**Background**
Road authorities, railways and their contractors keep miles of steep grass banks, and people are still hurt mowing them on foot or from a ride-on seat. Contractors and hire firms want a remote-controlled tracked slope mower whose operator stands clear. They haul it to site on a plant trailer, and it is handled by crews who change often.

**Goals**
- Mow rough grass along banks of up to 50 degrees, and drive straight up and down banks of 40 degrees.
- Cut at least 1.1 m wide in one pass, at heights from 70 to 150 mm set from the remote control.
- Ride over 50 mm humps without the operator's help.
- Travel at 7 km/h or more on the flat.
- Work 2.5 hours between fills or charges.
- Obey the remote control at 200 m. A lost signal, or a stop button on the machine, must halt blades and tracks.

**Constraints**
- At most 1.7 m long, 2.0 m wide and 1.1 m high without its aerial, to suit the trailer; at most 650 kg.
- No cutting tip faster than 96 m/s; blades at rest within 5 seconds of switching off. Thrown-object guarding must pass the mower safety tests.
- Outdoor use in rain, dust, mud and hidden stones.
- 100 machines a year. This is a mid-priced professional machine: cost matters, but a breakdown on a bank costs the user more.
- The maker is a farm and grounds machinery builder with its own welding, machining, sheet and plate work, painting and assembly. It can call on foundries, forges, moulders, gear cutters, and trade suppliers of engines, hydraulics, drives and electrics.

---

**What the bank asks for**

I plan for 530 kg, or 5.2 kN.
- Pull on a 50° bank: 5.2 × sin 50° = 4.0 kN.
- Shock: half the weight on one corner of a track, doubled: 5.2 kN.
- Tilt: 50°, plus whatever a hump under the upper track adds.

**Design decisions**

1. **The deck hangs between the tracks.** I estimate the centre of mass at 306 mm high. With tracks 1,800 mm wide overall, the mower tips at atan(900/306) = 71°. Narrow tracks behind a full-width deck, 1,300 mm overall, would tip at 65°. A 200 mm hump adds 7° on the wide stance and 10° on the narrow one, which leaves 14° against 5°. The price is that the tracks roll on uncut grass, and the mower can't trim close to a wall.

2. **Three blades, not one.** A single 1,220 mm blade needs a deck that long from front to rear. Three 420 mm blades, the centre one set 162 mm back, sweep 582 mm. Their paths overlap by 20 mm, yet their circles stay 12 mm apart. At 3,600 × 137/125 = 3,946 rpm the tips run at 87 m/s.

3. **A petrol engine.** Batteries for 2.5 hours at 15 kW, at 150 Wh/kg, weigh 250 kg and break the mass limit. An 18.6 kW V-twin with a vertical shaft drives blades and pumps by belt, with no bevel gears.

4. **One pump and one wheel motor per track.** Stepped gears and steering clutches let go of a track as they change, which is dangerous on a bank. A 16 cm³ variable pump turns at 3,214 rpm and gives 51 l/min to a 250 cm³ motor. At 140 bar the motor gives 470 N m. On a 126 mm pitch radius that is 3.73 kN a track, 7.5 kN in all, against 4.0 needed. At 178 rpm, eleven 72 mm pitches a turn make 8.5 km/h. Each 500 N m brake closes by spring; half the pull asks 252 N m of it.

5. **The idler yields to stones, not to reversing.** In reverse both runs pull on the idler, 7.5 kN at rated torque. Its spring is caged at 7.6 kN: 255 N/mm × 30 mm. That margin is thin, but reversing up a 50° bank asks only 2 × 2.0 = 4.0 kN. At the motor's 650 N m peak the idler would still give way, by 18 mm at most. Two nuts on an M20 stud set the track or back it off, and leave the spring's force alone.

6. **Two cross tubes and two legs carry the tracks.** The track's middle lies 295 mm outside the side walls. The shock gives 5.2 × 0.295 = 1.53 kN m: about 85 MPa in the 100 × 50 × 4 front tube and 55 MPa in the 80 × 80 × 4 rear tube. The legs are the tightest spot. Below the tube, 185 mm from the track's middle, their 108 × 15 mm section sees about 240 MPa, so they are S355. At 12 mm they would reach about 370 MPa and yield.

7. **The deck rises level on four links.** Two rocker arms and two upper links, all 300 mm long, carry it from 60 to 165 mm cut. A self-locking 6 kN actuator on a 130 mm lever lifts 6 × 130/300 = 2.6 kN; the deck weighs about 0.8 kN. A 30 mm slot in the actuator's eye lets the skids push the deck up 69 mm. Polymer bushes on steel sleeves need no grease.

8. **Belts to a moving deck.** The main belt reaches 705 mm from crank to centre spindle. At the lowest cut it runs 60 mm out of line, nearly 5°, which will cost belt life. A jointed shaft would bear the lift better, but between two upright shafts it also needs two bevel gearboxes. I've drawn the belt, with a sprung idler and two posts that keep it in its groove, but its life stays open: its maker must rate it at 5°, or the jointed shaft replaces it. A second belt links the spindles, and a fixed idler wraps it round the centre pulley.

9. **The fuel tank hangs in a gimbal.** It swings 15° each way, so on a 50° bank it still leans 35°; four pick-ups serve the rest. A narrow well and a 12 mm steel floor keep the weight under the pivots. A heat shield parts it from the silencer, and a drip tray lies under the carburettor and the end of the fuel hose.

10. **Loss of current stops the machine.** The stop button opens the main relay that feeds all outputs. Clutch and fuel drop out, the ignition is earthed, the track brakes close and the pump servos spring to neutral. Each brake is held off by its own pump, so it also closes if that pump's belt breaks. The blade brake works through the main belt, so if that one breaks the blades run down unbraked. Unless they're shown to stop within 5 seconds even then, the deck needs a spindle brake, which the model lacks.

11. **Three hoods.** The front one hinges at the nose on a 400 N gas spring that passes centre and holds it shut. The rear halves lift off by their handles.

**Making 100 a year**

- Such numbers don't repay dies or castings. Plate and sheet are laser-cut, folded and welded, so shapes are mostly flat with straight bends. S355 serves the highly loaded plates, S235 most others, DC01 the 2 mm hoods.
- Cross tubes are sawn from hollow section.
- Rollers, hubs, spindles and pulleys are turned from bar: C45 for spindles, sprocket hubs and rollers, free-cutting steel for pulleys and housings.
- Sprockets, blades and the deck's wear plates are 450 HB plate, cut flat.
- Most welded parts are powder coated with fits and threads masked; most small turned parts are zinc plated.
- Bought: engine, clutch-brake, pumps, motors, tracks, belts, bearings, actuators, valves, filter, cooler, fuel tank, latches, battery and switches.

**Hoses and leads**

Four pressure hoses and two brake lines pass over the side walls, under the hoods, to the track motors. Leads run from the control box to a fuse box on the rear stand, with a fuse for each branch.

**Assembly**

1. Weld and coat chassis, track frames, deck, rocker and hoods.
2. Build the track units, bolt each on with eight M12, wind on the tracks and add the covers.
3. Fit engine, pumps, pump belts and clutch.
4. Fit silencer, shield, oil tank, battery and control box.
5. Build the deck on a bench, pin it under the chassis and fit the main belt.
6. Hang the fuel tank, lay hoses and leads, then fit the hoods.
7. Bleed the oil, set neutral, and test brakes and signal loss.

For service, the front hood opens 79°. Each blade comes off with two bolts. A track comes off once its covers are off, its idler is backed off and its sprocket unbolted.

**Check against the brief**

- 50° along the bank: tipping met, 71° by estimate. Grip, engine lubrication, oil suction and fuel pick-up at that lean: to be tested. Grip must reach tan 50° = 1.19; if rubber lugs fall short, the tracks need spikes, not drawn so far. Wet-sump V-twins are commonly limited to 25 to 30° of lean: the maker must approve 50°, or a dry-sump engine must replace this one.
- 40° straight up and down: pull met, 7.5 kN against 3.3 kN plus rolling drag. The track bears on 798 mm, so with the mass near its middle the mower tips at about 52°. A 200 mm hump under the upper end adds asin(200/798) = 14.5°, and at 54.5° it would go over: missed. Before release the tracks must bear on more length, both ahead of the mass and behind it; how much has to be worked out, and it will add weight and scuff more turf in turns. The model doesn't have this change yet: its tracks still bear on 798 mm. Balance and grip: to be tested.
- Cut width: met, 1,220 mm. Height: met, 60 to 165 mm.
- 50 mm humps: met. At a 70 mm cut with the skids lowered, the deck must rise 48 of its 69 mm.
- Speed: met, 8.5 km/h. Full pressure at full flow would ask about 24 kW of an 18.6 kW engine, so the operator must slow down on climbs.
- 2.5 hours: about 3.1 hours from 25 l at full power and 0.32 kg/kWh; to be tested.
- Tip speed: met, 87 m/s. Stopping time and thrown objects: to be tested.
- Radio range, and stopping on a lost signal or by the button: to be tested.
- Rain, dust, mud and blade strikes on hidden stones: to be tested.
- Size: met, about 1.54 × 1.80 × 0.99 m.
- Mass: not shown, 530 kg planned. Adding up the parts gives about 576 kg, and fuel adds 19 kg: 595 of 650 kg, before oil and the longer tracks, whose weight must be worked out. The loads above then rise by 12%, which their margins against yield cover; fatigue at the legs' welds has still to be calculated.
- 100 a year: the processes chosen suit two machines a week, but shop hours must be added up. Price: not costed; that must follow before release.

design.py (build123d, millimetres) builds the pieces and their assembly, and ends with product, the parts list, where each made piece names the folder of its shop programs. Its other words: bodies: what moves as one, the first standing still; joins: how the copies of a body hold; joints: a tree, each at 0 in the pose drawn; stops: copies that meet at the end of a range; loops: pins that close a linkage; couples: gears, screws, belts and cables; rolls: how it runs on the floor; springs: their two ends; cables: drawn only; order: each copy with the way it comes from, and how far; show: about six seconds of the product at work; along: threaded on before the wire is fixed; yearly: how many are made in a year; spec: the ratings, loads, sizes and flows of such a product; drives: what moves each axis; tools: tool points with their payload. Part 1 of 5:

FILE: design.py
"""Radio-controlled tracked slope mower. x runs to the rear, y to the mower's right, z up."""
import math
from functools import cache
from itertools import product as pairings

from build123d import *


LEFT, RIGHT = -1, 1
SIDES = (LEFT, RIGHT)
UP, DOWN, FORE, AFT, ACROSS, TO_LEFT = (0, 0, 1), (0, 0, -1), (-1, 0, 0), (1, 0, 0), (0, 1, 0), (0, -1, 0)
BASE = (Align.CENTER, Align.CENTER, Align.MIN)
CLEAR = {3: 3.4, 4: 4.5, 5: 5.5, 6: 6.6, 8: 9, 10: 11, 12: 13.5, 20: 22}  # clearance holes, ISO 273
HEXAGONS = {5: (8, 3.5, 4.7), 6: (10, 4, 5.2), 8: (13, 5.3, 6.8), 10: (16, 6.4, 8.4), 12: (18, 7.5, 10.8), 20: (30, 12.5, 18)}  # across flats, bolt head, nut
CLINCH = {4: (5.4, 7.9, 2), 5: (6.4, 8.7, 2), 6: (8.7, 11, 4)}  # self-clinching nuts: hole, body, height
WELD_NUTS = {8: (10.5, 14, 5.6), 12: (14.8, 19, 8.8)}  # DIN 929: hole, across flats, height
WASHERS = {4: (4.6, 9, 1), 6: (6.4, 18, 1.6), 10: (10.5, 20, 2), 12: (13, 24, 2.5), 20: (21, 37, 3)}  # M4 bonded seal, M6 ISO 7093, the others ISO 7089
PIVOT_WASHER, AXLE_WASHER = (13, 37, 3), (13, 30, 6)  # ISO 7093 and DIN 7349, M12
B88504, B6205 = (20, 47, 14, 17.75), (25, 52, 15, 15)  # ball bearings: bore, outside, width of the outer and of the inner ring

# Hoods: outside corners as (x, half width, z)
HOOD_T = 2
FRONT_TOP, FRONT_HALF, HEM_Z, HEM_HALF, HEM_LIP = 688, 472, 333, 668, 14
BROW_X, CHIN_X, CHIN_HALF, CHIN_Z = -453, -625, 521, 456
SEAM_X, SEAM_GAP = 72, 5
STRIP_SHARE, STRIP_GAP, STITCHES, STITCH_L = 0.2, 0.8, 7, 30  # the hinge strip's share of the nose, and its stitch-welded seam
NOTCH_Y, NOTCH_W, NOTCH_DEEP = 386, 44, 34
OPENING_L, OPENING_W, OPENING_R = 430, 680, 55
REAR_TOP, REAR_HALF, REAR_X, RAMP_X = 758, 460, 677, 155
REAR_LEAN = 0.73  # the flanks spread by this for each mm down
KNEE_Z, HEEL_X, HEEL_Z, TAIL_HALF, TAIL_Z = 365, 512, 378, 458, 320
BAY_HALF, BAY_X, BAY_END_X, BAY_END_HALF = 148, 520, 632, 100  # the opening over the engine
SHOULDER_X, SHOULDER_Y, SHOULDER_TOP, SHOULDER_RAKE, SHOULDER_DRAFT = (168, 508), (-425, -200), 856, 82, 10
HANDLE_SPAN, HANDLE_H, HANDLE_D = 130, 44, 18
HANDLES = {LEFT: (382, -323, SHOULDER_TOP), RIGHT: (485, 345, REAR_TOP)}
KNOBS = {LEFT: (604, -112), RIGHT: (657, 45)}  # the right one is under the control box
VENT_W, VENT_H, VENT_PITCH, VENTS = 6, 130, 10, 23  # the oil cooler's air intake in the hoods' tails
AERIAL, AERIAL_L, AERIAL_BASE_H = (648, 282), 410, 22
HINGE_Y, HINGE_W, HINGE_LEAF, HINGE_D, HINGE_HOLE, HINGE_PITCH = 267, 60, 26, 8, 17, 20
LATCH_Z, LATCH_Y, LATCH_BACK, LATCH_HOLES, KEEPER_HOLES = 392, 432, 22, (14, 44), (-20, 20)
LATCH_L, LATCH_W, LATCH_H, LATCH_PIN, LATCH_FORK = 76, 24, 18, (5, 0, 11), 9.5
LATCH_STRAP_L, LATCH_STRAP_W, LATCH_STRAP_T, KEEPER_BAR_D, KEEPER_BAR_Z = 55, 16, 6, 5, 8
GAS_L, GAS_STROKE, GAS_ROD, GAS_TUBE, GAS_BODY, GAS_EYE, GAS_EYE_T, GAS_END = 285, 100, 8, 18, 142, 16, 10, 20  # gas spring
GAS_FOOT, GAS_HEAD = (100, 40), (303, 31)  # radius and angle from the hinge: the head lies past centre, so the spring holds the shut hood down
GAS_LUG_T, GAS_SHOULDER, HOOD_RIB = 4, 12, (200, 120)  # the rib starts this far up the nose and runs this far under the top
TRIM_W, TRIM_WALL, FLANK_TRIM_L, TOP_TRIM_L = 12, 2.5, 396, 150
FOOT_X, FOOT_T, FOOT_IN, FOOT_FLANGE, FOOT_PINS = (350, 445), 3, 462, 24, ((370, 482), (425, 482))

# Tracks; v is measured outward from the track's middle
TRACK_Y, TRACK_W, TRACK_LINKS = 800, 200, 32
IDLER, IDLER_PITCH_R = (-380, 135), 97
SPROCKET, SPROCKET_PITCH_R, SPROCKET_TEETH = (418, 164), 126, 11
TRACK_IN, TRACK_OUT, LUG_H = 4, 18, 20  # carcass inside and outside the cords, and the tread on it
HORN_V, HORN_H, POCKET_L, POCKET_W = (16, 34), 21, 38, 26
IDLER_R, ROOT_R = IDLER_PITCH_R - TRACK_IN, SPROCKET_PITCH_R - TRACK_IN
SIDE_V, SIDE_T, SIDE_FLANGE, SIDE_R, GUARD_R, GUARD_X = 81, 4, 26, 72, 98, 205
WINDOW, WINDOW_L, WINDOW_H, PEEP, PEEP_D = (0, 167), 68, 36, (100, 187), 16
RIB_X, RIB_L, RIB_W, RIB_T, RIB_Z = -367, 100, 14, 4, (104, 163)
ROLLER_R, ROLLER_PITCH = 52, 115
ROLLER_Z = TRACK_OUT + LUG_H + TRACK_IN + ROLLER_R
ROLLERS = [(k * ROLLER_PITCH, ROLLER_Z) for k in (-1, 0, 1, 2)]
GUARD_BOLT = (ROLLERS[3][0], 198)
ROLLER_WAIST_R, ROLLER_WAIST_W, ROLLER_BORE, ROLLER_LAND = 25, 76, 41, (29.5, 20)  # the land keeps the spacer in line for the axle
FRAME_V, INNER_T, CHEEK_T, WEB_T = 60, 12, 6, 5
FRAME_FRONT_R, FRAME_REAR_R, CHEEK_END = 62, 92, 262
WEB_X, WEB_DROP = (-240, 255), 32  # the web lies this far under the track's upper run
AXLE_D, AXLE_HEX, AXLE_HEAD, AXLE_TAP, WHEEL_PLAY, ROLLER_SPACER = 20, 30, 6, 26, 0.5, (21, 28)
IDLER_T, IDLER_HUB_D = 25, 64
SLIDE_TILT, RECOIL, TAKE_UP, BACK_OFF = 6, 18, 15, 40  # the idler gives way on its spring, and is set forward or back by two nuts
FORK_T, FORK_V, FORK_L, BRIDGE_H, BRIDGE_T = 8, 59, 131, 72, 15
SPRING_D, SPRING_WIRE, SPRING_L, SPRING_FREE, SPRING_COILS = 80, 16, 250, 280, 10  # caged at 7.6 kN, over twice the track's rated pull
ROD_D, ROD_HEX, ROD_HEAD, ROD_TAP, STUD_D, STUD_L, STUD_IN = 30, 35, 10, 36, 20, 170, 30
CUP_T, CUP_L, GUIDE_D, BULKHEAD_T, BULKHEAD_Z, COVER_BORE = 12, 130, 45, 15, (-30, 38), 13
SPROCKET_T, SPROCKET_TIP_R, TOOTH_W, HUB_D, HUB_SPIGOT, HUB_FLANGE, HUB_PCD = 20, 140, (28, 14), 120, 65, 15, 94
TAPER_D, TAPER_L, TAPER, TAPER_V = 31.75, 40, 1 / 8, -30  # SAE J501 1 1/4 inch taper shaft
MOTOR_PILOT, MOTOR_PCD, MOTOR_FLANGE, MOTOR_FLANGE_T, MOTOR_D, MOTOR_L = 108, 147.6, 134, 15, 108, 190

WALL_Y, WALL_T, WALL_BOTTOM, WALL_DROP_X, WALL_CREST = 500, 5, 128, 105, 420
PLATE_Z, PLATE_T, PLATE_X, PLATE_LIP = 385, 5, (20, 660), 45
CROSS_X, CROSS_W, CROSS_H, CROSS_WALL, CROSS_Z = -366, 100, 50, 4, 360
MID_X, MID_W, MID_WALL = -193, 50, 3
AXLE_TUBE, AXLE_TUBE_W, AXLE_TUBE_WALL, FLANGE_T = (268, 188), 80, 4, 10
FLANGE_BOLTS = [(AXLE_TUBE[0] + i * 58, AXLE_TUBE[1] + k * 30) for i in SIDES for k in SIDES]
FLANGE_DOWELS = [(AXLE_TUBE[0] + i * 58, AXLE_TUBE[1]) for i in SIDES]
PLATE_RIB_X, PLATE_RIB_H = 296, 60
EYE_D, REAR_EYE, FRONT_EYE = 30, (590, 290), (-475, 367)  # for towing, lashing and lifting
LEG_Y, LEG_T, LEG_KNEE, LEG_ANGLE = 678, 15, 272, 40
LEG_BOLTS = [(x, z) for x in (-285, -215) for z in (92, 172)]
BOSS_D, BOSS_TAP, RUN_OUT = 32, 24, 6
NOSE_T, NOSE_HALF, NOSE_Z, NOSE_WINDOW = 3, 474, (278, 447), (190, 100)
NOSE_ARM_Y, NOSE_ARM_T = 330, 5
REAR_WALL_T = 3

# Deck
DECK_T, DECK_TOP, DECK_BOTTOM, DECK_HALF = 4, 205, 105, 645
RAMP_FOOT_X, LIP_X, LIP_Z, LIP_FLAT, LIP_H, LIP_RAKE = -600, -806, 317, 30, 40, 4
DECK_CORNER_X, DECK_REAR_X, DECK_REAR_HALF = -300, -58, 135
CURTAIN_T, CURTAIN_H, CURTAIN_FLAPS, CURTAIN_SLIT, CURTAIN_HEAD, CLAMP_H, CLAMP_T, CURTAIN_BOLTS = 5, 235, 16, 3, 55, 28, 3, 9
FLAP_TOP, FLAP_REAR, FLAP_BOLTS = 272, -692, ((-770, 255), (-725, 240))
WEAR_X, WEAR_Y, WEAR_T, WEAR_BOLTS = (-548, -482), (566, 636), 3, ((-515, 585), (-530, 620), (-500, 620))
SKID_T, SKID_TOP, SKID_BOTTOM, SKID_TOP_X, SKID_BOTTOM_X = 5, 191, 80, (-716, -472), (-640, -510)
SKID_BOLTS, SKID_DROP, RUNNER_W, RUNNER_T, RUNNER_R, RUNNER_TIP = ((-597, 134), (-678, 168)), 23, 28, 5, 40, (9, 22)
CUT_Z, BLADE_L, BLADE_W, BLADE_T, BLADE_EDGE, BLADE_BEVEL, BLADE_LAND, BLADE_BOLT = 120, 420, 60, 5, 110, 30, 0.4, 25
SPINDLES = [(-452, -400), (-290, 0), (-452, 400)]
BAFFLE_R, BAFFLE_T, BAFFLE_ARC, BAFFLE_H = 221, 3, 56, 85
SPINDLE_D, SPINDLE_FLANGE_D, SPINDLE_FLANGE_T, SPINDLE_PILOT, SPINDLE_THREAD, SPINDLE_THREAD_L = 25, 76, 12, 20, 20, 19
GRASS_CUP_D, GRASS_CUP_T, GRASS_CUP_H, GRASS_CUP_BORE = 86, 3, 24, 20.5
LOWER_BEARING_Z, UPPER_BEARING_Z, SHOULDER_D, SPACER_BORE, HOUSING_BORE = 143, 203, 32, 25.25, 46
HOUSING_D, HOUSING_FLANGE_D, HOUSING_FLANGE_T, HOUSING_PCD, DOUBLER_D, DOUBLER_T = 70, 120, 12, 96, 140, 5
DECK_BELT_Z, MAIN_BELT_Z, PULLEY_PITCH_D, CLUTCH_PITCH_D = 240, 268, 125, 137
BELT_B, BELT_SPA = (17, 11, 4.2, 34), (12.7, 10, 2.75, 38)  # ISO 4184: width, height, pitch line under the top; ISO 4183: angle of the groove
JOCKEY_D, JOCKEY_W, JOCKEY_ARM, JOCKEY_TAIL = 100, 26, 130, 90
JOCKEYS = {"deck": ((-325, -285), 0, DECK_BELT_Z), "main": ((150, -65), -75, MAIN_BELT_Z)}  # pivot, heading, belt
WRAP_IDLER, WRAP_BOSS_D, WRAP_SPIGOT = (-370, 135), 50, 20  # leads the deck belt 139 degrees round the centre pulley
PULL_D, PULL_WIRE, PULL_L, PULL_FREE, PULL_COILS, PULL_Z, POST_D, POST_SPIGOT = 28, 4, 205, 145, 25, 36, 12, 4  # 450 N as fitted
BELT_GUARD_X, BELT_GUARD_Z, BELT_GUARD_HALF, BELT_GUARD_SCREWS = (-582, -550, -375), 282, 468, (-300, 0, 300)
DECK_POST_D, DECK_POST_TAP, GUARD_POST_Y, KEEPER_R, KEEPER_ANGLES = 16, 16, 300, 79, (140, 220)  # two posts carry the guard, two keep the main belt in its groove

# Deck lift
LINK_L, LINK_T, LINK_R, LIFT_RANGE = 300, 15, 20, (-60, 45)
ROCKER, UPPER_PIVOT = (147, 190), (-220, 460)
HANGER_T, TORQUE_D, TORQUE_WALL, TORQUE_AHEAD = 8, 50, 4, 70
LEVER_R, LEVER_T, ACTUATOR_Y, ACTUATOR_L, FLOAT = 130, 8, -445, 275, 30  # the rod's slot lets the skids ride 70 mm up over a hump
PIN_D, BUSH_D, BUSH_L, BUSH_FLANGE_D, BUSH_FLANGE_T, SLEEVE_BORE, END_FLOAT = 20, 23, 16.5, 30, 1.5, 12.2, 0.5
ACTUATOR_SHOULDER = 30  # the actuator turns and slides on two ISO 7379 shoulder screws, which are longer than its forks are wide
SLEEVE_L, STAND_OFF = BUSH_L + 2 * END_FLOAT, BUSH_FLANGE_T + END_FLOAT

# Engine and hydraulics
ENGINE, ENGINE_PCD, CRANK_D, CRANK_KEY = (415, 15), 254, 28.575, 6.35  # SAE J609 mounting face and shaft
SHROUD_TOP, FAN_GUARD_D, FAN_GUARD_TOP = 745, 264, 790
CLEANER, CLEANER_D, CLEANER_Y, RAIN_CAP, RAIN_CAP_D = (165, 854), 132, (-135, 150), (221, 112, 990), 128
HOSE_D, INLET, SPIGOT_L, CLIP_W = 48, (125, 5, 650), 25, 12
SILENCER, SILENCER_D, SILENCER_Y, TAILPIPE, TAILPIPE_D = (118, 458), 116, (-270, 220), (112, -228, 745), 38
PUMPS = {side: (ENGINE[0] + 55, ENGINE[1] + side * 330) for side in SIDES}
PUMP_BELT_Z, DRIVE_PITCH_D, PUMP_PITCH_D, PUMP_SHAFT, PUMP_PILOT, PUMP_BOLT = {LEFT: 345, RIGHT: 360}, 125, 140, 15, 50, 75
PUMP_PULLEY_Z, CLUTCH_Z, CLUTCH_D, STAY_T, STAY_W = (335, 370), 250, 160, 8, 30
CLUTCH_WASHER_T, PULLEY_WASHER_T = 8, 5
TRUNNION_Z, TRUNNION_Y, TRUNNION_SQUARE, CONTROL_ARM, CONTROL_LINK, CONTROL_T, CONTROL_LINK_T, SWASH = 440, -72, 12, 60, 130, 10, 8, 15
PINCH_AT, PINCH_SLIT, PINCH_HALF = 15, 4, 12  # the control arms' clamp
TENSION_PIVOT, TENSION_WHEEL, TENSION_D, TENSION_Z, TENSION_PIN = (240, 95), (165, 58), 90, (333, 373), (0, 17)  # from the crank toward the pump, and out to the slack side
OIL_TANK_X, OIL_TANK_Y, OIL_TANK_H = (100, 260), (290, 450), 220
BATTERY, BATTERY_SIZE, TRAY_T, TRAY_LIP = (165, -410), (166, 126, 175), 2, 30  # a 30 Ah case
LEAD_HOLE, LEAD_HOLE_D, FUSE_BOX, FUSE_BOX_SIZE = (570, -90), 25, (-82, 668), (76, 90, 42)
STAND_X, STAND_T, STAND_Y = 636, 4, (-130, 260)
ARM_SCREWS = [(y, z) for z in (632, 660) for y in (-5, 95)]
COOLER, COOLER_SIZE, COOLER_FAN, DUCT_T, DUCT_L = (65, 505), (32, 240, 150), (120, 38), 1.5, 32
SHIELD_X, SHIELD_Y, SHIELD_TOP, SHIELD_T, SHIELD_FOOT = (48, 176), (-282, 240), 528, 1.5, 26
DRIP_X, DRIP_Y, DRIP_GAP, DRIP_RIM, DRIP_FEET = (40, 250), (-40, 70), 15, 565, (72, 152)

# Fuel tank in its gimbal
TANK, GIMBAL_Z, GIMBAL_SWING = (MID_X, 85), 645, 15
RING_L, RING_W, RING_D, RING_WALL, RING_R, RING_Z = 375, 625, 25, 2, 55, 682
TANK_L, TANK_W, TANK_Z, TANK_R, STRAP_Y, STRAP_W = 320, 480, (472, 742), 40, 105, 25
WELL_W, WELL_TOP = 300, 630  # the tank's narrow lower part hangs its fuel well under the pivots
FILLER, FILLER_D, FILLER_TOP, GAUGE_D = (-108, -20), 74, 822, 100
CRADLE_T, CRADLE_L, CRADLE_W, TANK_POST_T, STOP_R, STOP_D, STRAP_T = 12, 372, 260, 12, 45, 8, 1.5
SUMP_L, SUMP_W, PAD_T = 70, 70, 3

# Control box; its own z runs from the back wall to the lid
BOX_AT, BOX_TILT, BOX_W, BOX_H, BOX_T = (548, 45, 852), 28, 150, 140, 1.5
BOX_BASE, BOX_SEAL, BOX_SEAL_GAP, BOX_SEAL_WEB, BOX_LID = 80, 22, 6, 7.5, 62
GLANDS_AT, SUPPLY_D, LOOM_D = {"supply": (-50, 28), "loom": (8, 28), "aerial": (46, 60)}, 10, 16
BOARD_W, BOARD_H, BOARD_T, BOARD_Z, BOARD_HOLES, PILLAR_TAP = 134, 124, 2, 13.5, (122, 112), 14
STOP_BUTTON, KEY_SWITCH, BOX_VENT = (-42, 36), (28, -5), (-25, -42)
BUTTON_D, BUTTON_NECK, BUTTON_COLLAR, BUTTON_COLLAR_H, BUTTON_PANEL = 16, 9.5, 20, 5, 2  # 16 mm emergency stop button
BUTTON_HEAD, BUTTON_HEAD_H, BUTTON_RISE, BUTTON_DEEP, BUTTON_TRAVEL = 30, 14, 27, 28, 4
BOARD_PLUGS = {"supply": (-35, -40), "stop": (-44, 50), "key": (-24, 50), "aerial": (46, 50)}
LOAD_PLUGS = {"lift": (-5.5, -40), "clutch": (20, -40), "solenoids": (39, -40), "servos": (54, -26), "sensors": (54, 16)}


# ---------------------------------------------------------------- drawing aids

def polar(radius, angle, about=(0, 0)):
    return about[0] + radius * math.cos(math.radians(angle)), about[1] + radius * math.sin(math.radians(angle))


def circle_of(pcd, count, start=0, about=(0, 0)):
    return [polar(pcd / 2, start + k * 360 / count, about) for k in range(count)]


def at(point, axis=UP, x=None):
    """A place whose z points along axis."""
    axis = Vector(axis).normalized()
    x = Vector(x or (AFT if abs(axis.X) < 0.9 else (0, 1, 0)))
    return Plane(Vector(point), x - axis * x.dot(axis), axis).location


def rounded(*corners):
    """A face through corners (x, y) or (x, y, radius)."""
    points, ends, edges = [Vector(c[:2]) for c in corners], [], []
    for k, corner in enumerate(corners):
        here = points[k]
        back, on = (points[k - 1] - here).normalized(), (points[(k + 1) % len(points)] - here).normalized()
        half, radius = math.radians(back.get_angle(on)) / 2, corner[2] if len(corner) > 2 else 0
        ends.append((here + back * radius / math.tan(half), here + on * radius / math.tan(half)))
        if radius:
            edges.append(Edge.make_three_point_arc(ends[k][0], here + (back + on).normalized() * radius * (1 / math.sin(half) - 1), ends[k][1]))
    edges += [Edge.make_line(ends[k - 1][1], ends[k][0]) for k in range(len(ends)) if (ends[k - 1][1] - ends[k][0]).length > 1e-6]
    face = Face(Wire(edges))
    return face if face.normal_at().Z > 0 else -face


def runs(wheels):
    """The straight runs (from, to) of a band that goes anticlockwise round wheels (x, y, radius); a negative radius bears on its back."""
    out = []
    for (x0, y0, r0), (x1, y1, r1) in zip(wheels, wheels[1:] + wheels[:1]):
        angle = math.degrees(math.atan2(y1 - y0, x1 - x0) - math.acos((r0 - r1) / math.hypot(x1 - x0, y1 - y0)))
        out.append((Vector(polar(r0, angle, (x0, y0))), Vector(polar(r1, angle, (x1, y1)))))
    return out


def band(*wheels):
    """The closed line round those wheels."""
    straight, edges = runs(list(wheels)), []
    for (a, b), (c, _) in zip(straight, straight[1:] + straight[:1]):
        edges += [Edge.make_line(a, b), Edge.make_tangent_arc(b, b - a, c)]
    return Wire(edges)


def section(*corners):
    """The half section of a turned piece, through (diameter, z) or (diameter, z, chamfer)."""
    points, out = [Vector(c[0] / 2, 0, c[1]) for c in corners], []
    for k, corner in enumerate(corners):
        near = (points[k - 1], points[(k + 1) % len(points)])
        out += [points[k] + (p - points[k]).normalized() * corner[2] for p in near] if len(corner) > 2 else [points[k]]
    return Face(Wire.make_polygon(out))


def holes(diameter, *places):
    """Round holes in the open sketch."""
    with Locations(*places):
        Circle(diameter / 2, mode=Mode.SUBTRACT)


def pierce(diameter, wall, *places):
    """Holes through a wall, on either face of which the places lie."""
    with Locations(*places):
        Cylinder(diameter / 2, 2 * wall + 1, mode=Mode.SUBTRACT)


def block(x, y, z, radius=0, mode=Mode.ADD):
    """A block between the bounds x, y and z, with rounded upright edges."""
    corners = [(x[i], y[k], radius) for i, k in ((0, 0), (1, 0), (1, 1), (0, 1))]
    extrude(Pos(0, 0, min(z)) * rounded(*corners), abs(z[1] - z[0]), dir=UP, mode=mode)


def rod(diameter, start, end, mode=Mode.ADD):
    way = Vector(end) - Vector(start)
    with Locations(at(start, way)):
        Cylinder(diameter / 2, way.length, align=BASE, mode=mode)


def pipe(diameter, bend, *points, wall=0):
    """A bent rod or tube along straight runs through points."""
    with BuildPart() as tube:
        with BuildLine() as line:
            FilletPolyline(*points, radius=bend)
        with BuildSketch(Plane(at(points[0], Vector(points[1]) - Vector(points[0])))):
            Circle(diameter / 2)
            if wall:
                Circle(diameter / 2 - wall, mode=Mode.SUBTRACT)
        sweep(path=line.wire())
    return tube.part


def normal(corners):
    return sum((Vector(a).cross(Vector(b)) for a, b in zip(corners, [*corners[1:], corners[0]])), Vector()).normalized()


def folded(t, radius, inward, *facets):
    """Sheet of thickness t behind flat facets, given by their corners; inward points into the metal of the first.
    Each later facet is bent from the first one that it shares an edge with; other shared edges are left open for a weld."""
    facets = [[Vector(p) for p in facet] for facet in facets]
    sides = lambda facet: list(zip(facet, facet[1:] + facet[:1]))
    if normal(facets[0]).dot(Vector(inward)) > 0:
        facets[0].reverse()
    back, bends = [[0] * len(facet) for facet in facets], []
    for k, facet in enumerate(facets[1:], 1):
        if any(edge in sides(other) for edge in sides(facet) for other in facets[:k]):
            facet.reverse()
        for j in range(k):
            for (e, (a, b)), (f, (c, d)) in pairings(enumerate(sides(facet)), enumerate(sides(facets[j]))):
                along = (d - c).normalized()
                if max((p - c).cross(along).length for p in (a, b)) < 1e-4 and min((a - c).dot(along), (d - c).length) - max((b - c).dot(along), 0) > 1:
                    n, m = normal(facets[j]), normal(facet)
                    angle = math.atan2(n.cross(m).dot(along), n.dot(m))
                    first = not any(bend[2] == k for bend in bends)
                    back[j][f] = back[k][e] = abs(math.tan(angle / 2)) * (radius + t * (angle > 0)) if first else max(t * math.tan(angle / 2), 0) + 0.15
                    if first:
                        bends.append((j, f, k, e, angle))
    flats = []
    for facet, inset in zip(facets, back):
        n = normal(facet)
        ins = [n.cross((b - a).normalized()) for a, b in zip(facet, facet[1:] + facet[:1])]
        flats.append([])
        for k, corner in enumerate(facet):
            cos = ins[k - 1].dot(ins[k])
            flats[-1].append(corner + (ins[k - 1] * (inset[k - 1] - cos * inset[k]) + ins[k] * (inset[k] - cos * inset[k - 1])) / (1 - cos * cos))
    solids = [Solid.extrude(Face(Wire.make_polygon(flat)), normal(flat) * -t) for flat in flats]
    for j, f, k, e, angle in bends:
        a, b, c, d = flats[j][f], flats[j][(f + 1) % len(flats[j])], flats[k][e], flats[k][(e + 1) % len(flats[k])]
        along, n = (b - a).normalized(), normal(flats[j])
        p, q = a + along * max(0, (d - a).dot(along)), a + along * min((b - a).length, (c - a).dot(along))
        centre = p - n * (radius + t) if angle > 0 else p + n * radius
        solids.append(Solid.revolve(Face(Wire.make_polygon([p, q, q - n * t, p - n * t])), abs(math.degrees(angle)), Axis(centre, along * math.copysign(1, angle))))
    return solids[0].fuse(*solids[1:], tol=1e-5).clean()


def strip(t, radius, inward, y, *points):
    """A strip between the bounds y, folded along a line of points (x, z)."""
    return folded(t, radius, inward, *[[(a[0], y[0], a[1]), (b[0], y[0], b[1]), (b[0], y[1], b[1]), (a[0], y[1], a[1])] for a, b in zip(points, points[1:])])


def tray(t, x, y, floor, rim, draft=((0, 0), (0, 0))):
    """A folded box with welded corners, open at z = rim; draft: how far each wall spreads there."""
    order = ((0, 0), (1, 0), (1, 1), (0, 1))
    low = [(x[i], y[k], floor) for i, k in order]
    high = [(x[i] + (2 * i - 1) * draft[0][i], y[k] + (2 * k - 1) * draft[1][k], rim) for i, k in order]
    shares = [1 - t * spread / math.hypot(spread, rim - floor) / abs(rim - floor) for spread in (draft[0][0], draft[1][0], draft[0][1], draft[1][1])]  # the inner edge of a leaning wall ends at the rim
    walls = [[low[k - 1], low[k], between(low[k], high[k], share), between(low[k - 1], high[k - 1], share)] for k, share in enumerate(shares)]
    return folded(t, t, (0, 0, rim - floor), low, *walls)


def hand(side, *corners):
    """Corners of the right side, taken to that side."""
    return [(x, side * y, z) for x, y, z in corners]


def between(a, b, share):
    return tuple(p + (q - p) * share for p, q in zip(a, b))


def on(place, *point):
    return tuple((place * Pos(*point)).position)


# ---------------------------------------------------------------- hoods

BROW, CHIN, HEM = (BROW_X, FRONT_HALF, FRONT_TOP), (CHIN_X, CHIN_HALF, CHIN_Z), (BROW_X, HEM_HALF, HEM_Z)
FRONT_LEAN = (HEM_HALF - FRONT_HALF) / (FRONT_TOP - HEM_Z)
NOSE_UP = Vector(BROW_X - CHIN_X, 0, FRONT_TOP - CHIN_Z)
NOSE = at((CHIN_X, 0, CHIN_Z), (-NOSE_UP.Z, 0, NOSE_UP.X), NOSE_UP)  # on the nose's lower edge: x up the nose, z out of it
REAR_FRONT = SEAM_X + SEAM_GAP
flank = lambda z: REAR_HALF + REAR_LEAN * (REAR_TOP - z)
front_flank = lambda z: FRONT_HALF + FRONT_LEAN * (FRONT_TOP - z)
FLARE = (REAR_HALF - front_flank(REAR_TOP)) / (RAMP_X - REAR_FRONT)  # the cheek spreads by this for each mm to the rear
KNEE = (REAR_FRONT + (flank(KNEE_Z) - front_flank(KNEE_Z)) / FLARE, flank(KNEE_Z), KNEE_Z)
RAMP_UP = Vector(RAMP_X - REAR_FRONT, 0, REAR_TOP - FRONT_TOP).normalized()
HINGE_AT = on(NOSE, -HINGE_D / 2 - 1, 0, HINGE_D / 2)
NOSE_X = HINGE_AT[0] + HINGE_D / 2  # the nose plate's face lies under the hinge's fixed leaf


def latch_places(side):
    """Latch and keeper low on the flank, then on the top; x runs to the rear and z stands out of the sheet."""
    cheek_out, fall = Vector(-FLARE, side, FRONT_LEAN), Vector(0, side * FRONT_LEAN, -1)
    for seam, back, out, front_out in (((REAR_FRONT, side * front_flank(LATCH_Z), LATCH_Z), fall.cross(cheek_out).normalized() * side, cheek_out, (0, side, FRONT_LEAN)),
                                       ((REAR_FRONT, side * LATCH_Y, FRONT_TOP), RAMP_UP, (-RAMP_UP.Z, 0, RAMP_UP.X), UP)):
        latch, front = at(Vector(seam) + back * LATCH_BACK, out, back), at(seam, front_out)
        x, _, z = on(front.inverse() * latch, *LATCH_PIN)
        yield latch, front * Pos(x - math.sqrt(LATCH_STRAP_L ** 2 - (z - KEEPER_BAR_Z) ** 2), 0, 0)


LATCHES = [pair for side in SIDES for pair in latch_places(side)]
latch_screws = lambda latch: [latch * Pos(x, 0, 0) for x in LATCH_HOLES]
keeper_screws = lambda keeper: [keeper * Pos(0, y, 0) for y in KEEPER_HOLES]
LATCH_SCREWS = [screw for latch, keeper in LATCHES for screw in latch_screws(latch) + keeper_screws(keeper)]
HINGE_ROW = [side * HINGE_Y + k * HINGE_PITCH for side in SIDES for k in (-1, 0, 1)]
HOOD_HINGE_SCREWS = [NOSE * Pos(HINGE_HOLE - HINGE_D / 2 - 1, y, 0) for y in HINGE_ROW]
NOSE_HINGE_SCREWS = [at((NOSE_X, y, HINGE_AT[2] - HINGE_HOLE), FORE) for y in HINGE_ROW]
handle_screws = lambda side: [Pos(HANDLES[side]) * Pos(i * HANDLE_SPAN / 2, 0, 0) for i in SIDES]
VENT_ROW = [COOLER[0] + (k - (VENTS - 1) / 2) * VENT_PITCH for k in range(VENTS)]
GAS_FOOT_AT, GAS_HEAD_AT = [polar(*pin, HINGE_AT[::2]) for pin in (GAS_FOOT, GAS_HEAD)]


def make_front_hood():
    seam_top, seam_hem, nose_end = (SEAM_X, FRONT_HALF, FRONT_TOP), (SEAM_X, HEM_HALF, HEM_Z), between(CHIN, BROW, STRIP_SHARE)
    facets = [hand(LEFT, BROW, seam_top) + hand(RIGHT, seam_top, BROW),
              hand(LEFT, BROW, nose_end) + hand(RIGHT, nose_end, BROW)]
    for side in SIDES:
        lip = [(x, HEM_HALF, HEM_Z - HEM_LIP) for x in (SEAM_X, BROW_X)]
        facets += [hand(side, BROW, seam_top, seam_hem, HEM), hand(side, HEM, seam_hem, *lip),
                   hand(side, BROW, HEM, CHIN)]
    with BuildPart() as hood:
        add(folded(HOOD_T, HOOD_T, DOWN, *facets))
        with BuildSketch(Plane.XY.offset(FRONT_TOP)):
            with Locations(TANK):
                RectangleRounded(OPENING_L, OPENING_W, OPENING_R)
        extrude(amount=-HOOD_T, mode=Mode.SUBTRACT)
        pierce(CLINCH[4][0], HOOD_T, *[screw for _, keeper in LATCHES for screw in keeper_screws(keeper)])
    return hood.part


def make_nose_strip():
    high = NOSE_UP.length * STRIP_SHARE - STRIP_GAP
    low = CHIN_HALF - 1
    half = low + (FRONT_HALF - CHIN_HALF) * high / NOSE_UP.length
    with BuildPart() as nose:
        with BuildSketch():
            add(rounded((0, -low), (high, -half), (high, half), (0, low)))
            with Locations((high, 0)):
                with GridLocations(0, 2 * (half - STITCH_L) / (STITCHES - 1), 1, STITCHES):
                    Rectangle(2 * STRIP_GAP, STITCH_L)  # lands for the welds
            with Locations(*[(0, side * NOTCH_Y) for side in SIDES]):
                SlotOverall(2 * NOTCH_DEEP, NOTCH_W, mode=Mode.SUBTRACT)
            holes(CLINCH[5][0], *[(HINGE_HOLE - HINGE_D / 2 - 1, y) for y in HINGE_ROW])
        extrude(amount=-HOOD_T)
    return nose.part


def rear_hood(side):
    """Lifts off by its handle: it stands on two pins, and is held by two latches and a knob."""
    middle = side * ENGINE[1]
    crest, corner, tail = (RAMP_X, REAR_HALF, REAR_TOP), (REAR_X, REAR_HALF, REAR_TOP), (REAR_X, TAIL_HALF, TAIL_Z)
    seam_top, seam_hem, heel = (REAR_FRONT, FRONT_HALF, FRONT_TOP), (REAR_FRONT, HEM_HALF, HEM_Z), (HEEL_X, flank(HEEL_Z), HEEL_Z)
    bay, split = middle + BAY_HALF, middle + SEAM_GAP / 2
    edge = [(REAR_X, split, REAR_TOP), (BAY_END_X, split, REAR_TOP), (BAY_END_X, middle + BAY_END_HALF, REAR_TOP), (BAY_X, bay, REAR_TOP), (RAMP_X, bay, REAR_TOP)]
    facets = [[crest, corner, *edge], [crest, corner, heel, KNEE], [crest, edge[-1], (REAR_FRONT, bay, FRONT_TOP), seam_top],
              [corner, edge[0], (REAR_X, split, TAIL_Z), tail], [crest, KNEE, seam_hem, seam_top], [corner, heel, tail]]
    with BuildPart() as hood:
        add(folded(HOOD_T, HOOD_T, DOWN, *[hand(side, *facet) for facet in facets]))
        pierce(CLINCH[4][0], HOOD_T, *[screw for latch, _ in latch_places(side) for screw in latch_screws(latch)])
        pierce(CLEAR[8], HOOD_T, Pos(*KNOBS[side], REAR_TOP))
        with BuildSketch(Plane.YZ.offset(REAR_X)):
            with Locations(*[(y, COOLER[1]) for y in VENT_ROW if side * (y - ENGINE[1]) > VENT_W]):
                SlotOverall(VENT_H, VENT_W, rotation=90)
        extrude(amount=-HOOD_T, mode=Mode.SUBTRACT)
        if side == RIGHT:
            pierce(CLEAR[8], HOOD_T, *handle_screws(side))
            pierce(10.3, HOOD_T, Pos(*AERIAL, REAR_TOP))
        else:
            block((SHOULDER_X[0] + 25, SHOULDER_X[1] - 12), (SHOULDER_Y[0] + 12, SHOULDER_Y[1] - 12), (REAR_TOP - 5, REAR_TOP + 5), 10, Mode.SUBTRACT)
            with Locations(at((REAR_FRONT, TAILPIPE[1], FRONT_TOP), (-RAMP_UP.Z, 0, RAMP_UP.X), RAMP_UP)):
                Box(4 * TAILPIPE_D + 8, TAILPIPE_D + 26, 10, mode=Mode.SUBTRACT)  # notch for the tail pipe
    return hood.part


def make_left_hood():
    return rear_hood(LEFT)


def make_right_hood():
    return rear_hood(RIGHT)


def make_hood_shoulder():
    x, y = (SHOULDER_X[0] + SHOULDER_RAKE, SHOULDER_X[1]), (SHOULDER_Y[0] + SHOULDER_DRAFT, SHOULDER_Y[1] - SHOULDER_DRAFT)
    with BuildPart() as shoulder:
        add(tray(HOOD_T, x, y, SHOULDER_TOP, REAR_TOP, ((SHOULDER_RAKE, 0), (SHOULDER_DRAFT, SHOULDER_DRAFT))))
        pierce(CLEAR[8], HOOD_T, *handle_screws(LEFT))
    return shoulder.part


def make_hood_foot():
    half, out = (FOOT_X[1] - FOOT_X[0]) / 2, flank(PLATE_Z) - HOOD_T * math.hypot(1, REAR_LEAN)
    heel = [(half, out, 0), (-half, out, 0)]
    with BuildPart() as foot:
        add(folded(FOOT_T, FOOT_T, UP, [(-half, FOOT_IN, 0), (half, FOOT_IN, 0), *heel],
                   [*heel, *[(x, out - REAR_LEAN * FOOT_FLANGE, FOOT_FLANGE) for x in (-half, half)]]))
        pierce(14, FOOT_T, *[(x - sum(FOOT_X) / 2, y) for x, y in FOOT_PINS])
        block((30 - half, half - 30), (FOOT_IN + 65, out - 50), (0, FOOT_T), 15, Mode.SUBTRACT)
    return foot.part


def make_front_hood_foot():
    half, out = 55, front_flank(WALL_CREST + FOOT_T) - HOOD_T * math.hypot(1, FRONT_LEAN)
    heel = [(half, out, FOOT_T), (-half, out, FOOT_T)]
    with BuildPart() as foot:
        add(folded(FOOT_T, FOOT_T, DOWN, [*[(x, WALL_Y - 12, FOOT_T) for x in (-half, half)], *heel],
                   [*heel, *[(x, out + FRONT_LEAN * FOOT_FLANGE, FOOT_T - FOOT_FLANGE) for x in (-half, half)]]))
    return foot.part


def make_handle():
    half = HANDLE_SPAN / 2
    with BuildPart() as handle:
        add(pipe(HANDLE_D, 22, (-half, 0, 0), (-half, 0, HANDLE_H), (half, 0, HANDLE_H), (half, 0, 0)))
        for x in (-half, half):
            rod(8, (x, 0, 0), (x, 0, 16), Mode.SUBTRACT)
    return handle.part


def make_hood_knob():
    with BuildPart() as knob:
        revolve(section((0, -16), (8, -16, 0.6), (8, 0), (18, 0), (18, 14), (38, 18), (38, 28, 3), (0, 28)), Axis.Z)
        for x, y in circle_of(46, 6):
            rod(14, (x, y, 10), (x, y, 30), Mode.SUBTRACT)
    return knob.part


def hinge_leaf(knuckles, face):
    """One leaf of a butt hinge whose pin lies along y; face: on which side of the pin it lies flat."""
    z = sorted((face * HINGE_D / 2, face * (HINGE_D / 2 - 2)))
    with BuildPart() as leaf:
        block((HINGE_D / 2 + 0.5, HINGE_LEAF), (-HINGE_W / 2, HINGE_W / 2), z)
        for y in knuckles:
            rod(HINGE_D, (0, y[0], 0), (0, y[1], 0))
            block((1.5, HINGE_D), y, z)
        pierce(CLEAR[5], HINGE_D, *[(HINGE_HOLE, k * HINGE_PITCH) for k in (-1, 0, 1)])
        rod(4 if face > 0 else 4.1, (0, -HINGE_W / 2, 0), (0, HINGE_W / 2, 0), Mode.ADD if face > 0 else Mode.SUBTRACT)
    return leaf.part


def make_hinge_leaf():
    return hinge_leaf([(-HINGE_W / 6 + 0.2, HINGE_W / 6 - 0.2)], -1)


def make_hinge_pin_leaf():
    return hinge_leaf([(-HINGE_W / 2, -HINGE_W / 6), (HINGE_W / 6, HINGE_W / 2)], 1)


def make_latch():
    """Base and lever of an over-centre latch, shut; the screws sit in two wells, the strap in a fork."""
    with BuildPart() as latch:
        with BuildSketch(Plane.XZ):
            add(rounded((0, 0), (LATCH_L - 20, 0), (LATCH_L - 18, 8), (LATCH_L, 10, 1), (LATCH_L, 15, 2), (LATCH_L - 30, LATCH_H, 20), (0, LATCH_H, 6)))
        extrude(amount=LATCH_W / 2, both=True)
        for x in LATCH_HOLES:
            rod(CLEAR[4], (x, 0, 0), (x, 0, 2), Mode.SUBTRACT)
            rod(10, (x, 0, 2), (x, 0, LATCH_H), Mode.SUBTRACT)
        block((0, LATCH_FORK), (-LATCH_STRAP_W / 2 - 0.2, LATCH_STRAP_W / 2 + 0.2), (2, LATCH_H), mode=Mode.SUBTRACT)
        with Locations(at(LATCH_PIN, ACROSS)):
            Cylinder(1.5, LATCH_W)
    return latch.part


def strap_place(latch, keeper):
    """On the latch's pin, with x pointing away from the keeper's bar."""
    pin = Vector(on(latch, *LATCH_PIN))
    back = pin - Vector(on(keeper, 0, 0, KEEPER_BAR_Z))
    return at(pin, back.cross(Plane(latch).y_dir), back)


def strap_swing(latch, keeper):
    """How far the strap folds back until it meets the end of its fork."""
    aft, up = LATCH_FORK - LATCH_PIN[0], LATCH_H - LATCH_PIN[2]
    x, _, z = on(latch.inverse() * keeper, 0, 0, KEEPER_BAR_Z)
    return round(math.degrees(math.atan2(aft, up) + math.acos(LATCH_STRAP_T / 2 / math.hypot(aft, up)) - math.atan2(z - LATCH_PIN[2], LATCH_PIN[0] - x)))


def make_latch_strap():
    """Rubber, stretched as it sits; its hook goes over the keeper's bar."""
    bar, half = -LATCH_STRAP_L, LATCH_STRAP_T / 2
    with BuildPart() as strap:
        with BuildSketch(Plane.XZ):
            add(rounded((0, -half), (0, half), (bar + 14, half), (bar + 6, 7, 4), (bar - 9, 7, 4), (bar - 9, -4, 2), (bar - 1.5, -4), (bar - 1.5, 0), (bar + 4, 0),
                        (bar + 4, -half)))
            Circle(half + 1)
            holes(KEEPER_BAR_D, (bar, 0))
            holes(3.1, (0, 0))
        extrude(amount=LATCH_STRAP_W / 2, both=True)
    return strap.part


def make_latch_keeper():
    inside = LATCH_STRAP_W / 2 + 1
    with BuildPart() as keeper:
        for side in SIDES:
            block((-6, 6), (side * inside, side * (KEEPER_HOLES[1] + 6)), (0, 2), 3)
            block((-3, 3), (side * inside, side * (inside + 4)), (2, KEEPER_BAR_Z + 3))
        rod(KEEPER_BAR_D, (0, -inside, KEEPER_BAR_Z), (0, inside, KEEPER_BAR_Z))
        pierce(CLEAR[4], 2, *[(0, y) for y in KEEPER_HOLES])
    return keeper.part


def make_hood_rib():
    """Stands in the corner between nose and top, and spreads the gas spring's push over both; it is cut back for the spring's tube."""
    (x, z), under = GAS_HEAD_AT, FRONT_TOP - HOOD_T
    low, high = [on(NOSE, up, 0, -HOOD_T)[::2] for up in (HOOD_RIB[0], NOSE_UP.length - 10)]
    with BuildPart() as rib:
        with BuildSketch(Plane.XZ):
            add(rounded(low, on(NOSE, HOOD_RIB[0], 0, -HOOD_T - 8)[::2], (x - 12, z + 22, 8), (x - 12, z - 12, 10), (x + 12, z - 12, 10), (BROW_X + HOOD_RIB[1], under),
                        (BROW_X + 10, under), high))
            holes(6.2, GAS_HEAD_AT)
        extrude(amount=GAS_LUG_T / 2, both=True)
    return rib.part


def gas_eye(x, way):
    """A flat eye of the gas spring at x, its neck pointing along way."""
    with BuildPart() as eye:
        Cylinder(GAS_EYE / 2, GAS_EYE_T)
        block((0, way * (GAS_END - 3)), (-0.4 * GAS_EYE, 0.4 * GAS_EYE), (-GAS_EYE_T / 2, GAS_EYE_T / 2))
        rod(0.9 * GAS_EYE, (way * (GAS_END - 3), 0, 0), (way * GAS_END, 0, 0))
        pierce(8.1, GAS_EYE_T, (0, 0))
    return Pos(x, 0, 0) * eye.part


def make_gas_spring_tube():
    end = GAS_END + GAS_BODY
    with BuildPart() as tube:
        rod(GAS_TUBE, (GAS_END, 0, 0), (end, 0, 0))
        fillet(tube.faces().sort_by(Axis.X)[0].edges(), 0.2 * GAS_TUBE)
        fillet(tube.faces().sort_by(Axis.X)[-1].edges(), 0.1 * GAS_TUBE)
        with Locations(at((end - 0.6 * GAS_TUBE, 0, 0), AFT)):
            Torus(GAS_TUBE / 2 + 0.6, 1.2, mode=Mode.SUBTRACT)  # the groove that holds the rod's guide
        rod(GAS_ROD + 0.2, (end, 0, 0), (GAS_END + 6, 0, 0), Mode.SUBTRACT)
        add(gas_eye(0, 1))
    return tube.part


def make_gas_spring_rod():
    with BuildPart() as ram:
        rod(GAS_ROD, (GAS_L - GAS_END, 0, 0), (GAS_END + 8 + GAS_STROKE, 0, 0))
        add(gas_eye(GAS_L, -1))
    return ram.part


def make_aerial_base():
    with BuildPart() as base:
        revolve(section((0, -12), (10, -12), (10, 0), (34, 0), (20, AERIAL_BASE_H), (0, AERIAL_BASE_H)), Axis.Z)
    return base.part


def make_aerial():
    with BuildPart() as whip:
        hexagon(13, (0, 10))
        rod(2.5, (0, 0, 10), (0, 0, AERIAL_L - AERIAL_BASE_H))
        for z, way in ((18, 1), (25, -1)):
            with Locations((0, 0, z)):
                Torus(19, 1.25)
            block((-0.7, 0.7), (0, way * 19), (z - 0.7, z + 0.7))
    return whip.part


def edge_trim(length):
    """U section that clips on a 2 mm edge at x = 0; the sheet's face is z = 0."""
    with BuildPart() as trim:
        with BuildSketch(Plane.XZ):
            add(rounded((TRIM_WALL - TRIM_W, TRIM_WALL, 1), (TRIM_WALL, TRIM_WALL, 2), (TRIM_WALL, -HOOD_T - TRIM_WALL, 2), (TRIM_WALL - TRIM_W, -HOOD_T - TRIM_WALL, 1),
                        (TRIM_WALL - TRIM_W, -HOOD_T), (0, -HOOD_T), (0, 0), (TRIM_WALL - TRIM_W, 0)))
        extrude(amount=length / 2, both=True)
    return trim.part


def make_flank_trim():
    return edge_trim(FLANK_TRIM_L)


def make_top_trim():
    return edge_trim(TOP_TRIM_L)


# ---------------------------------------------------------------- tracks

def track_line(offset):
    return band((*IDLER, IDLER_PITCH_R + offset), (*SPROCKET, SPROCKET_PITCH_R + offset))


def track_places():
    """A place on the cords at each half link, from the sprocket's rearmost point: x along the track, z outward."""
    line = track_line(0)
    start = (line.edges().filter_by(GeomType.LINE)[0].length + SPROCKET_PITCH_R * math.pi / 2) / line.length
    for k in range(2 * TRACK_LINKS):
        share = (start + k / (2 * TRACK_LINKS)) % 1
        point, way = line.position_at(share), line.tangent_at(share)
        yield at((point.X, 0, point.Y), (way.Y, 0, -way.X), (way.X, 0, way.Y))


def make_track():
    """Endless rubber track: a steel core with two guide horns in each link, a pocket for the sprocket between links."""
    places, top = list(track_places()), TRACK_OUT + LUG_H
    with BuildPart() as lug:
        for z, grow in ((TRACK_OUT - 5, 6), (top, 0)):
            with BuildSketch(Plane.XY.offset(z)):
                add(rounded((-10 - grow, -12), (10 + grow, -12), (10 + grow, 42), (17 + grow, 62), (17 + grow, TRACK_W / 2 - 8 + grow),
                            (-12 - grow, TRACK_W / 2 - 8 + grow), (-12 - grow, 62), (-10 - grow, 42)))
        loft(ruled=True)
    with BuildPart() as stud:
        for z, grow in ((TRACK_OUT - 5, 5), (top, 0)):
            with BuildSketch(Plane.XY.offset(z)):
                with Locations((0, -TRACK_W / 2 + 34)):
                    Rectangle(20 + 2 * grow, 46 + 2 * grow)
        loft(ruled=True)
    with BuildPart() as horn:
        with BuildSketch(Plane.XZ):
            add(rounded((-14, 0), (-7, -TRACK_IN - HORN_H), (7, -TRACK_IN - HORN_H), (14, 0)))
        extrude(amount=(HORN_V[1] - HORN_V[0]) / 2, both=True)
    cores = [place * Rot(0, 0, 180 * (k % 2)) for k, place in enumerate(places[1::2])]
    with BuildPart() as track:
        with BuildSketch(Plane.XZ):
            add(Face(track_line(TRACK_OUT), [track_line(-TRACK_IN)]))
        extrude(amount=TRACK_W / 2, both=True)
        with Locations(*places[::2]):
            Box(POCKET_L, POCKET_W, 3 * TRACK_OUT, mode=Mode.SUBTRACT)
        add([core * piece for core in cores for piece in (lug.part, stud.part, *[Pos(0, side * sum(HORN_V) / 2, 0) * horn.part for side in SIDES])])
        split(bisect_by=Plane.XY)  # the ground flattens the lug that rolls onto it
    return track.part


TOP_RUN = runs([(*IDLER, IDLER_R), (*SPROCKET, ROOT_R)])[1]
RUN_SLOPE = (TOP_RUN[0].Y - TOP_RUN[1].Y) / (TOP_RUN[0].X - TOP_RUN[1].X)
under_run = lambda x, drop: TOP_RUN[1].Y + RUN_SLOPE * (x - TOP_RUN[1].X) - drop


def track_cover(side, x, flange_x, v, bolts):
    """The stretch x of the oval that shields the wheels, with its top edge folded inward between flange_x."""
    oval = band((*IDLER, SIDE_R), (*SPROCKET, GUARD_R))
    rear, front = runs([(*IDLER, SIDE_R), (*SPROCKET, GUARD_R)])[1]
    top = [(u, front.Y + (u - front.X) * (rear.Y - front.Y) / (rear.X - front.X)) for u in flange_x]
    fall = Vector(rear.Y - front.Y, 0, front.X - rear.X).normalized()
    crest = [Vector(u, side * (v + SIDE_T), z) - fall * 2 * SIDE_T for u, z in top]
    with BuildPart() as cover:
        with BuildSketch(Plane.XZ.offset(-side * (v + SIDE_T / 2))):
            add(Face(oval))
            with Locations((sum(x) / 2, 0)):
                Rectangle(x[1] - x[0], 4 * SPROCKET[1], mode=Mode.INTERSECT)
            holes(CLEAR[12], *bolts)
            if x[0] < WINDOW[0]:
                holes(PEEP_D, PEEP)
                with Locations(WINDOW):
                    SlotOverall(WINDOW_L, WINDOW_H, mode=Mode.SUBTRACT)
        extrude(amount=SIDE_T / 2, both=True)
        add(folded(SIDE_T, SIDE_T, (0, -side, 0), [*crest, *[p + fall * 4 * SIDE_T for p in crest[::-1]]],
                   [*crest, *[p - Vector(0, side * SIDE_FLANGE, 0) for p in crest[::-1]]]))
    return cover.part


def side_plate(side):
    return track_cover(side, (IDLER[0] - SIDE_R - 1, CHEEK_END), (IDLER[0] + 10, GUARD_X - 2), SIDE_V, [ROLLERS[1], ROLLERS[3], GUARD_BOLT])


def sprocket_guard(side):
    return track_cover(side, (GUARD_X, SPROCKET[0] + GUARD_R + 1), (CHEEK_END + 4, SPROCKET[0] - 10), SIDE_V + SIDE_T, [ROLLERS[3], GUARD_BOLT])


def make_left_side_plate():
    return side_plate(LEFT)


def make_right_side_plate():
    return side_plate(RIGHT)


def make_left_sprocket_guard():
    return sprocket_guard(LEFT)


def make_right_sprocket_guard():
    return sprocket_guard(RIGHT)


def make_side_rib():
    with BuildPart() as rib:
        with BuildSketch(Plane.XZ):
            SlotOverall(RIB_L, RIB_W)
        extrude(amount=RIB_T / 2, both=True)
    return rib.part


# ---------------------------------------------------------------- deck shell

LIP_DOWN = Vector(-math.sin(math.radians(LIP_RAKE)), 0, -math.cos(math.radians(LIP_RAKE)))
LIP = at((LIP_X, 0, LIP_Z), (LIP_DOWN.Z, 0, -LIP_DOWN.X), LIP_DOWN)  # on the lip's top edge: x down the lip, z out of it
CURTAIN_ROW = [(LIP_H - CLAMP_H / 2 - 2, (k - (CURTAIN_BOLTS - 1) / 2) * 150) for k in range(CURTAIN_BOLTS)]
DECK_UNDER = DECK_TOP - DECK_T

def jockey(name):
    """The place of a belt idler's arm: on its pivot, at the face that carries it; the pulley lies along its y."""
    pivot, heading, belt_z = JOCKEYS[name]
    return Pos(*pivot, belt_z - DECK_BELT_Z + DECK_TOP) * Rot(0, 0, heading)


JOCKEY_POST = (JOCKEY_TAIL, PULL_L + POST_D)  # where the spring's fixed end is, seen from the arm
housing_bolts = lambda about=(0, 0): circle_of(HOUSING_PCD, 4, 45, about)
BELT_GUARD_ROW = [(sum(BELT_GUARD_X[:2]) / 2 - 3, y) for y in BELT_GUARD_SCREWS]
GUARD_POSTS = [(SPINDLES[0][0], side * GUARD_POST_Y) for side in SIDES]
DECK_POSTS = GUARD_POSTS + [polar(KEEPER_R, angle, SPINDLES[1]) for angle in KEEPER_ANGLES]
WEAR_ROW = [(x, side * y) for side in SIDES for x, y in WEAR_BOLTS]


def make_deck_top():
    ramp = [(RAMP_FOOT_X, DECK_TOP), (LIP_X + LIP_FLAT, LIP_Z), (LIP_X, LIP_Z), on(LIP, LIP_H, 0, 0)[::2]]
    half = [(RAMP_FOOT_X, DECK_HALF, DECK_TOP), (DECK_CORNER_X, DECK_HALF, DECK_TOP), (DECK_REAR_X, DECK_REAR_HALF, DECK_TOP)]
    bands = [hand(LEFT, *[(x, DECK_HALF, z) for x, z in pair]) + hand(RIGHT, *[(x, DECK_HALF, z) for x, z in pair[::-1]]) for pair in zip(ramp, ramp[1:])]
    with BuildPart() as top:
        add(folded(DECK_T, DECK_T, DOWN, hand(LEFT, *half) + hand(RIGHT, *half[::-1]), *bands))
        pierce(HOUSING_D + 0.5, DECK_T, *[(*spindle, DECK_TOP) for spindle in SPINDLES])
        pierce(CLEAR[10], DECK_T, *[(*bolt, DECK_TOP) for spindle in SPINDLES for bolt in housing_bolts(spindle)])
        pierce(CLEAR[12], DECK_T, jockey("deck"))
        pierce(8.3, DECK_T, jockey("deck") * Pos(*JOCKEY_POST))
        pierce(CLEAR[6], DECK_T, *[LIP * Pos(*bolt) for bolt in CURTAIN_ROW])
        pierce(CLINCH[6][0], DECK_T, *[(*screw, DECK_TOP) for screw in BELT_GUARD_ROW])
        pierce(WRAP_SPIGOT + 0.3, DECK_T, (*WRAP_IDLER, DECK_TOP))
        pierce(CLEAR[8], DECK_T, *[(*post, DECK_TOP) for post in DECK_POSTS])
        pierce(CLEAR[6], DECK_T, *[(*bolt, DECK_TOP) for bolt in WEAR_ROW])
    return top.part


def make_deck_skirt():
    rise = math.atan2(LIP_Z - DECK_TOP, RAMP_FOOT_X - LIP_X - LIP_FLAT)
    shift, under = DECK_T * math.tan(rise / 2), LIP_Z - DECK_T
    front = [(RAMP_FOOT_X - shift, DECK_UNDER), (LIP_X + LIP_FLAT - shift + 2, under - 1.3), (LIP_X + 7, under - 1.3), on(LIP, 10, 0, -DECK_T - 0.2)[::2],
             on(LIP, LIP_H, 0, -DECK_T - 0.2)[::2], (LIP_X + 20, DECK_TOP + 12), (SKID_TOP_X[0], DECK_BOTTOM)]
    upright = lambda x, y: [(x, y, DECK_BOTTOM), (x, y, DECK_UNDER)]
    rear, corner = upright(DECK_REAR_X, DECK_REAR_HALF), upright(DECK_CORNER_X, DECK_HALF)
    facets = [hand(LEFT, *rear) + hand(RIGHT, *rear[::-1])]
    for side in SIDES:
        facets += [hand(side, *rear, *corner[::-1]), hand(side, *corner, *[(x, DECK_HALF, z) for x, z in front])]
    with BuildPart() as skirt:
        add(folded(DECK_T, DECK_T, FORE, *facets))
        for side in SIDES:
            for (x, z), d in ((SKID_BOLTS[0], CLEAR[10]), *[(bolt, CLEAR[6]) for bolt in FLAP_BOLTS]):
                pierce(d, DECK_T, at((x, side * DECK_HALF, z), (0, 1, 0)))
        with BuildSketch(Plane.XZ):
            with Locations((SKID_BOLTS[1][0], SKID_BOLTS[1][1] - SKID_DROP / 2)):
                SlotCenterToCenter(SKID_DROP, CLEAR[6], rotation=90)  # the skid's front screw goes down with it
        extrude(amount=DECK_HALF, both=True, mode=Mode.SUBTRACT)
    return skirt.part


def make_curtain():
    flap = 2 * DECK_HALF / CURTAIN_FLAPS
    with BuildPart() as curtain:
        with BuildSketch():
            with Locations((CURTAIN_H / 2 + 3, 0)):
                Rectangle(CURTAIN_H, 2 * DECK_HALF)
            with Locations(*[(CURTAIN_H + 3, k * flap - DECK_HALF) for k in range(1, CURTAIN_FLAPS)]):
                SlotOverall(2 * (CURTAIN_H - CURTAIN_HEAD), CURTAIN_SLIT, mode=Mode.SUBTRACT)
            holes(CLEAR[6], *CURTAIN_ROW)
        extrude(amount=CURTAIN_T)
    return curtain.part


def make_corner_flap():
    """Shuts the gap between curtain and side skirt, down to the curtain's edge."""
    top, foot = [on(LIP, down, 0, -2)[::2] for down in (LIP_Z - FLAP_TOP, CURTAIN_H + 3)]
    with BuildPart() as flap:
        with BuildSketch(Plane.XZ):
            add(rounded(top, foot, (FLAP_REAR, foot[1], 10), (FLAP_REAR, FLAP_BOLTS[1][1] + 8, 10), (FLAP_BOLTS[1][0] - 10, top[1], 10)))
            holes(CLEAR[6], *FLAP_BOLTS)
        extrude(amount=CURTAIN_T / 2, both=True)
    return flap.part


def make_wear_plate():
    """Bolted under the deck's top, where the outer blade throws its stones."""
    with BuildPart() as plate:
        block([x - WEAR_BOLTS[0][0] for x in WEAR_X], WEAR_Y, (-WEAR_T, 0), 6)
        pierce(CLEAR[6], WEAR_T, *[(x - WEAR_BOLTS[0][0], y) for x, y in WEAR_BOLTS])
    return plate.part


def make_curtain_strip():
    with BuildPart() as clamp:
        with BuildSketch():
            with Locations((CURTAIN_ROW[0][0], 0)):
                RectangleRounded(CLAMP_H, 2 * DECK_HALF, 3)
            holes(CLEAR[6], *CURTAIN_ROW)
        extrude(amount=CLAMP_T)
    return clamp.part


SKID_CORNERS = [(SKID_TOP_X[0], SKID_TOP), (SKID_BOTTOM_X[0], SKID_BOTTOM), (SKID_BOTTOM_X[1], SKID_BOTTOM), (SKID_TOP_X[1], SKID_TOP)]


def make_skid():
    with BuildPart() as skid:
        with BuildSketch(Plane.XZ):
            add(rounded(*[(*corner, radius) for corner, radius in zip(SKID_CORNERS, (3, RUNNER_R, 3, 3))]))
            with Locations((SKID_BOLTS[0][0], SKID_BOLTS[0][1] + SKID_DROP / 2)):
                SlotCenterToCenter(SKID_DROP, CLEAR[10], rotation=90, mode=Mode.SUBTRACT)
            holes(CLEAR[6], SKID_BOLTS[1])
        extrude(amount=SKID_T / 2, both=True)
    return skid.part


def make_skid_runner():
    bend = between(SKID_CORNERS[1], SKID_CORNERS[0], 1 + RUNNER_TIP[0] / (SKID_TOP - SKID_BOTTOM))
    with BuildPart() as runner:
        add(strip(RUNNER_T, RUNNER_R, DOWN, (-RUNNER_W / 2, RUNNER_W / 2), SKID_CORNERS[2], SKID_CORNERS[1], bend, polar(RUNNER_TIP[1], 100, bend)))
    return runner.part


def make_nose_plate():
    with BuildPart() as plate:
        with BuildSketch(Plane.YZ):
            high, low, window = NOSE_Z[1], NOSE_Z[0], NOSE_Z[1] - NOSE_WINDOW[1]
            add(rounded((-NOSE_HALF, low, 8), (NOSE_HALF, low, 8), (NOSE_HALF + 20, high, 4), (NOSE_WINDOW[0] / 2, high), (NOSE_WINDOW[0] / 2, window, 15),
                        (-NOSE_WINDOW[0] / 2, window, 15), (-NOSE_WINDOW[0] / 2, high), (-NOSE_HALF - 20, high, 4)))
            holes(CLINCH[5][0], *[(y, HINGE_AT[2] - HINGE_HOLE) for y in HINGE_ROW])
        extrude(amount=NOSE_T)
    return plate.part


# ---------------------------------------------------------------- fuel tank and gimbal; built about the crossing of the two pivots

GIMBAL = Pos(*TANK, GIMBAL_Z)
TANK_LOW, TANK_HIGH = TANK_Z[0] - GIMBAL_Z, TANK_Z[1] - GIMBAL_Z
CRADLE_Z = TANK_LOW - PAD_T


TANK_OUTLET = (60, -WELL_W / 2 - 14, -70)
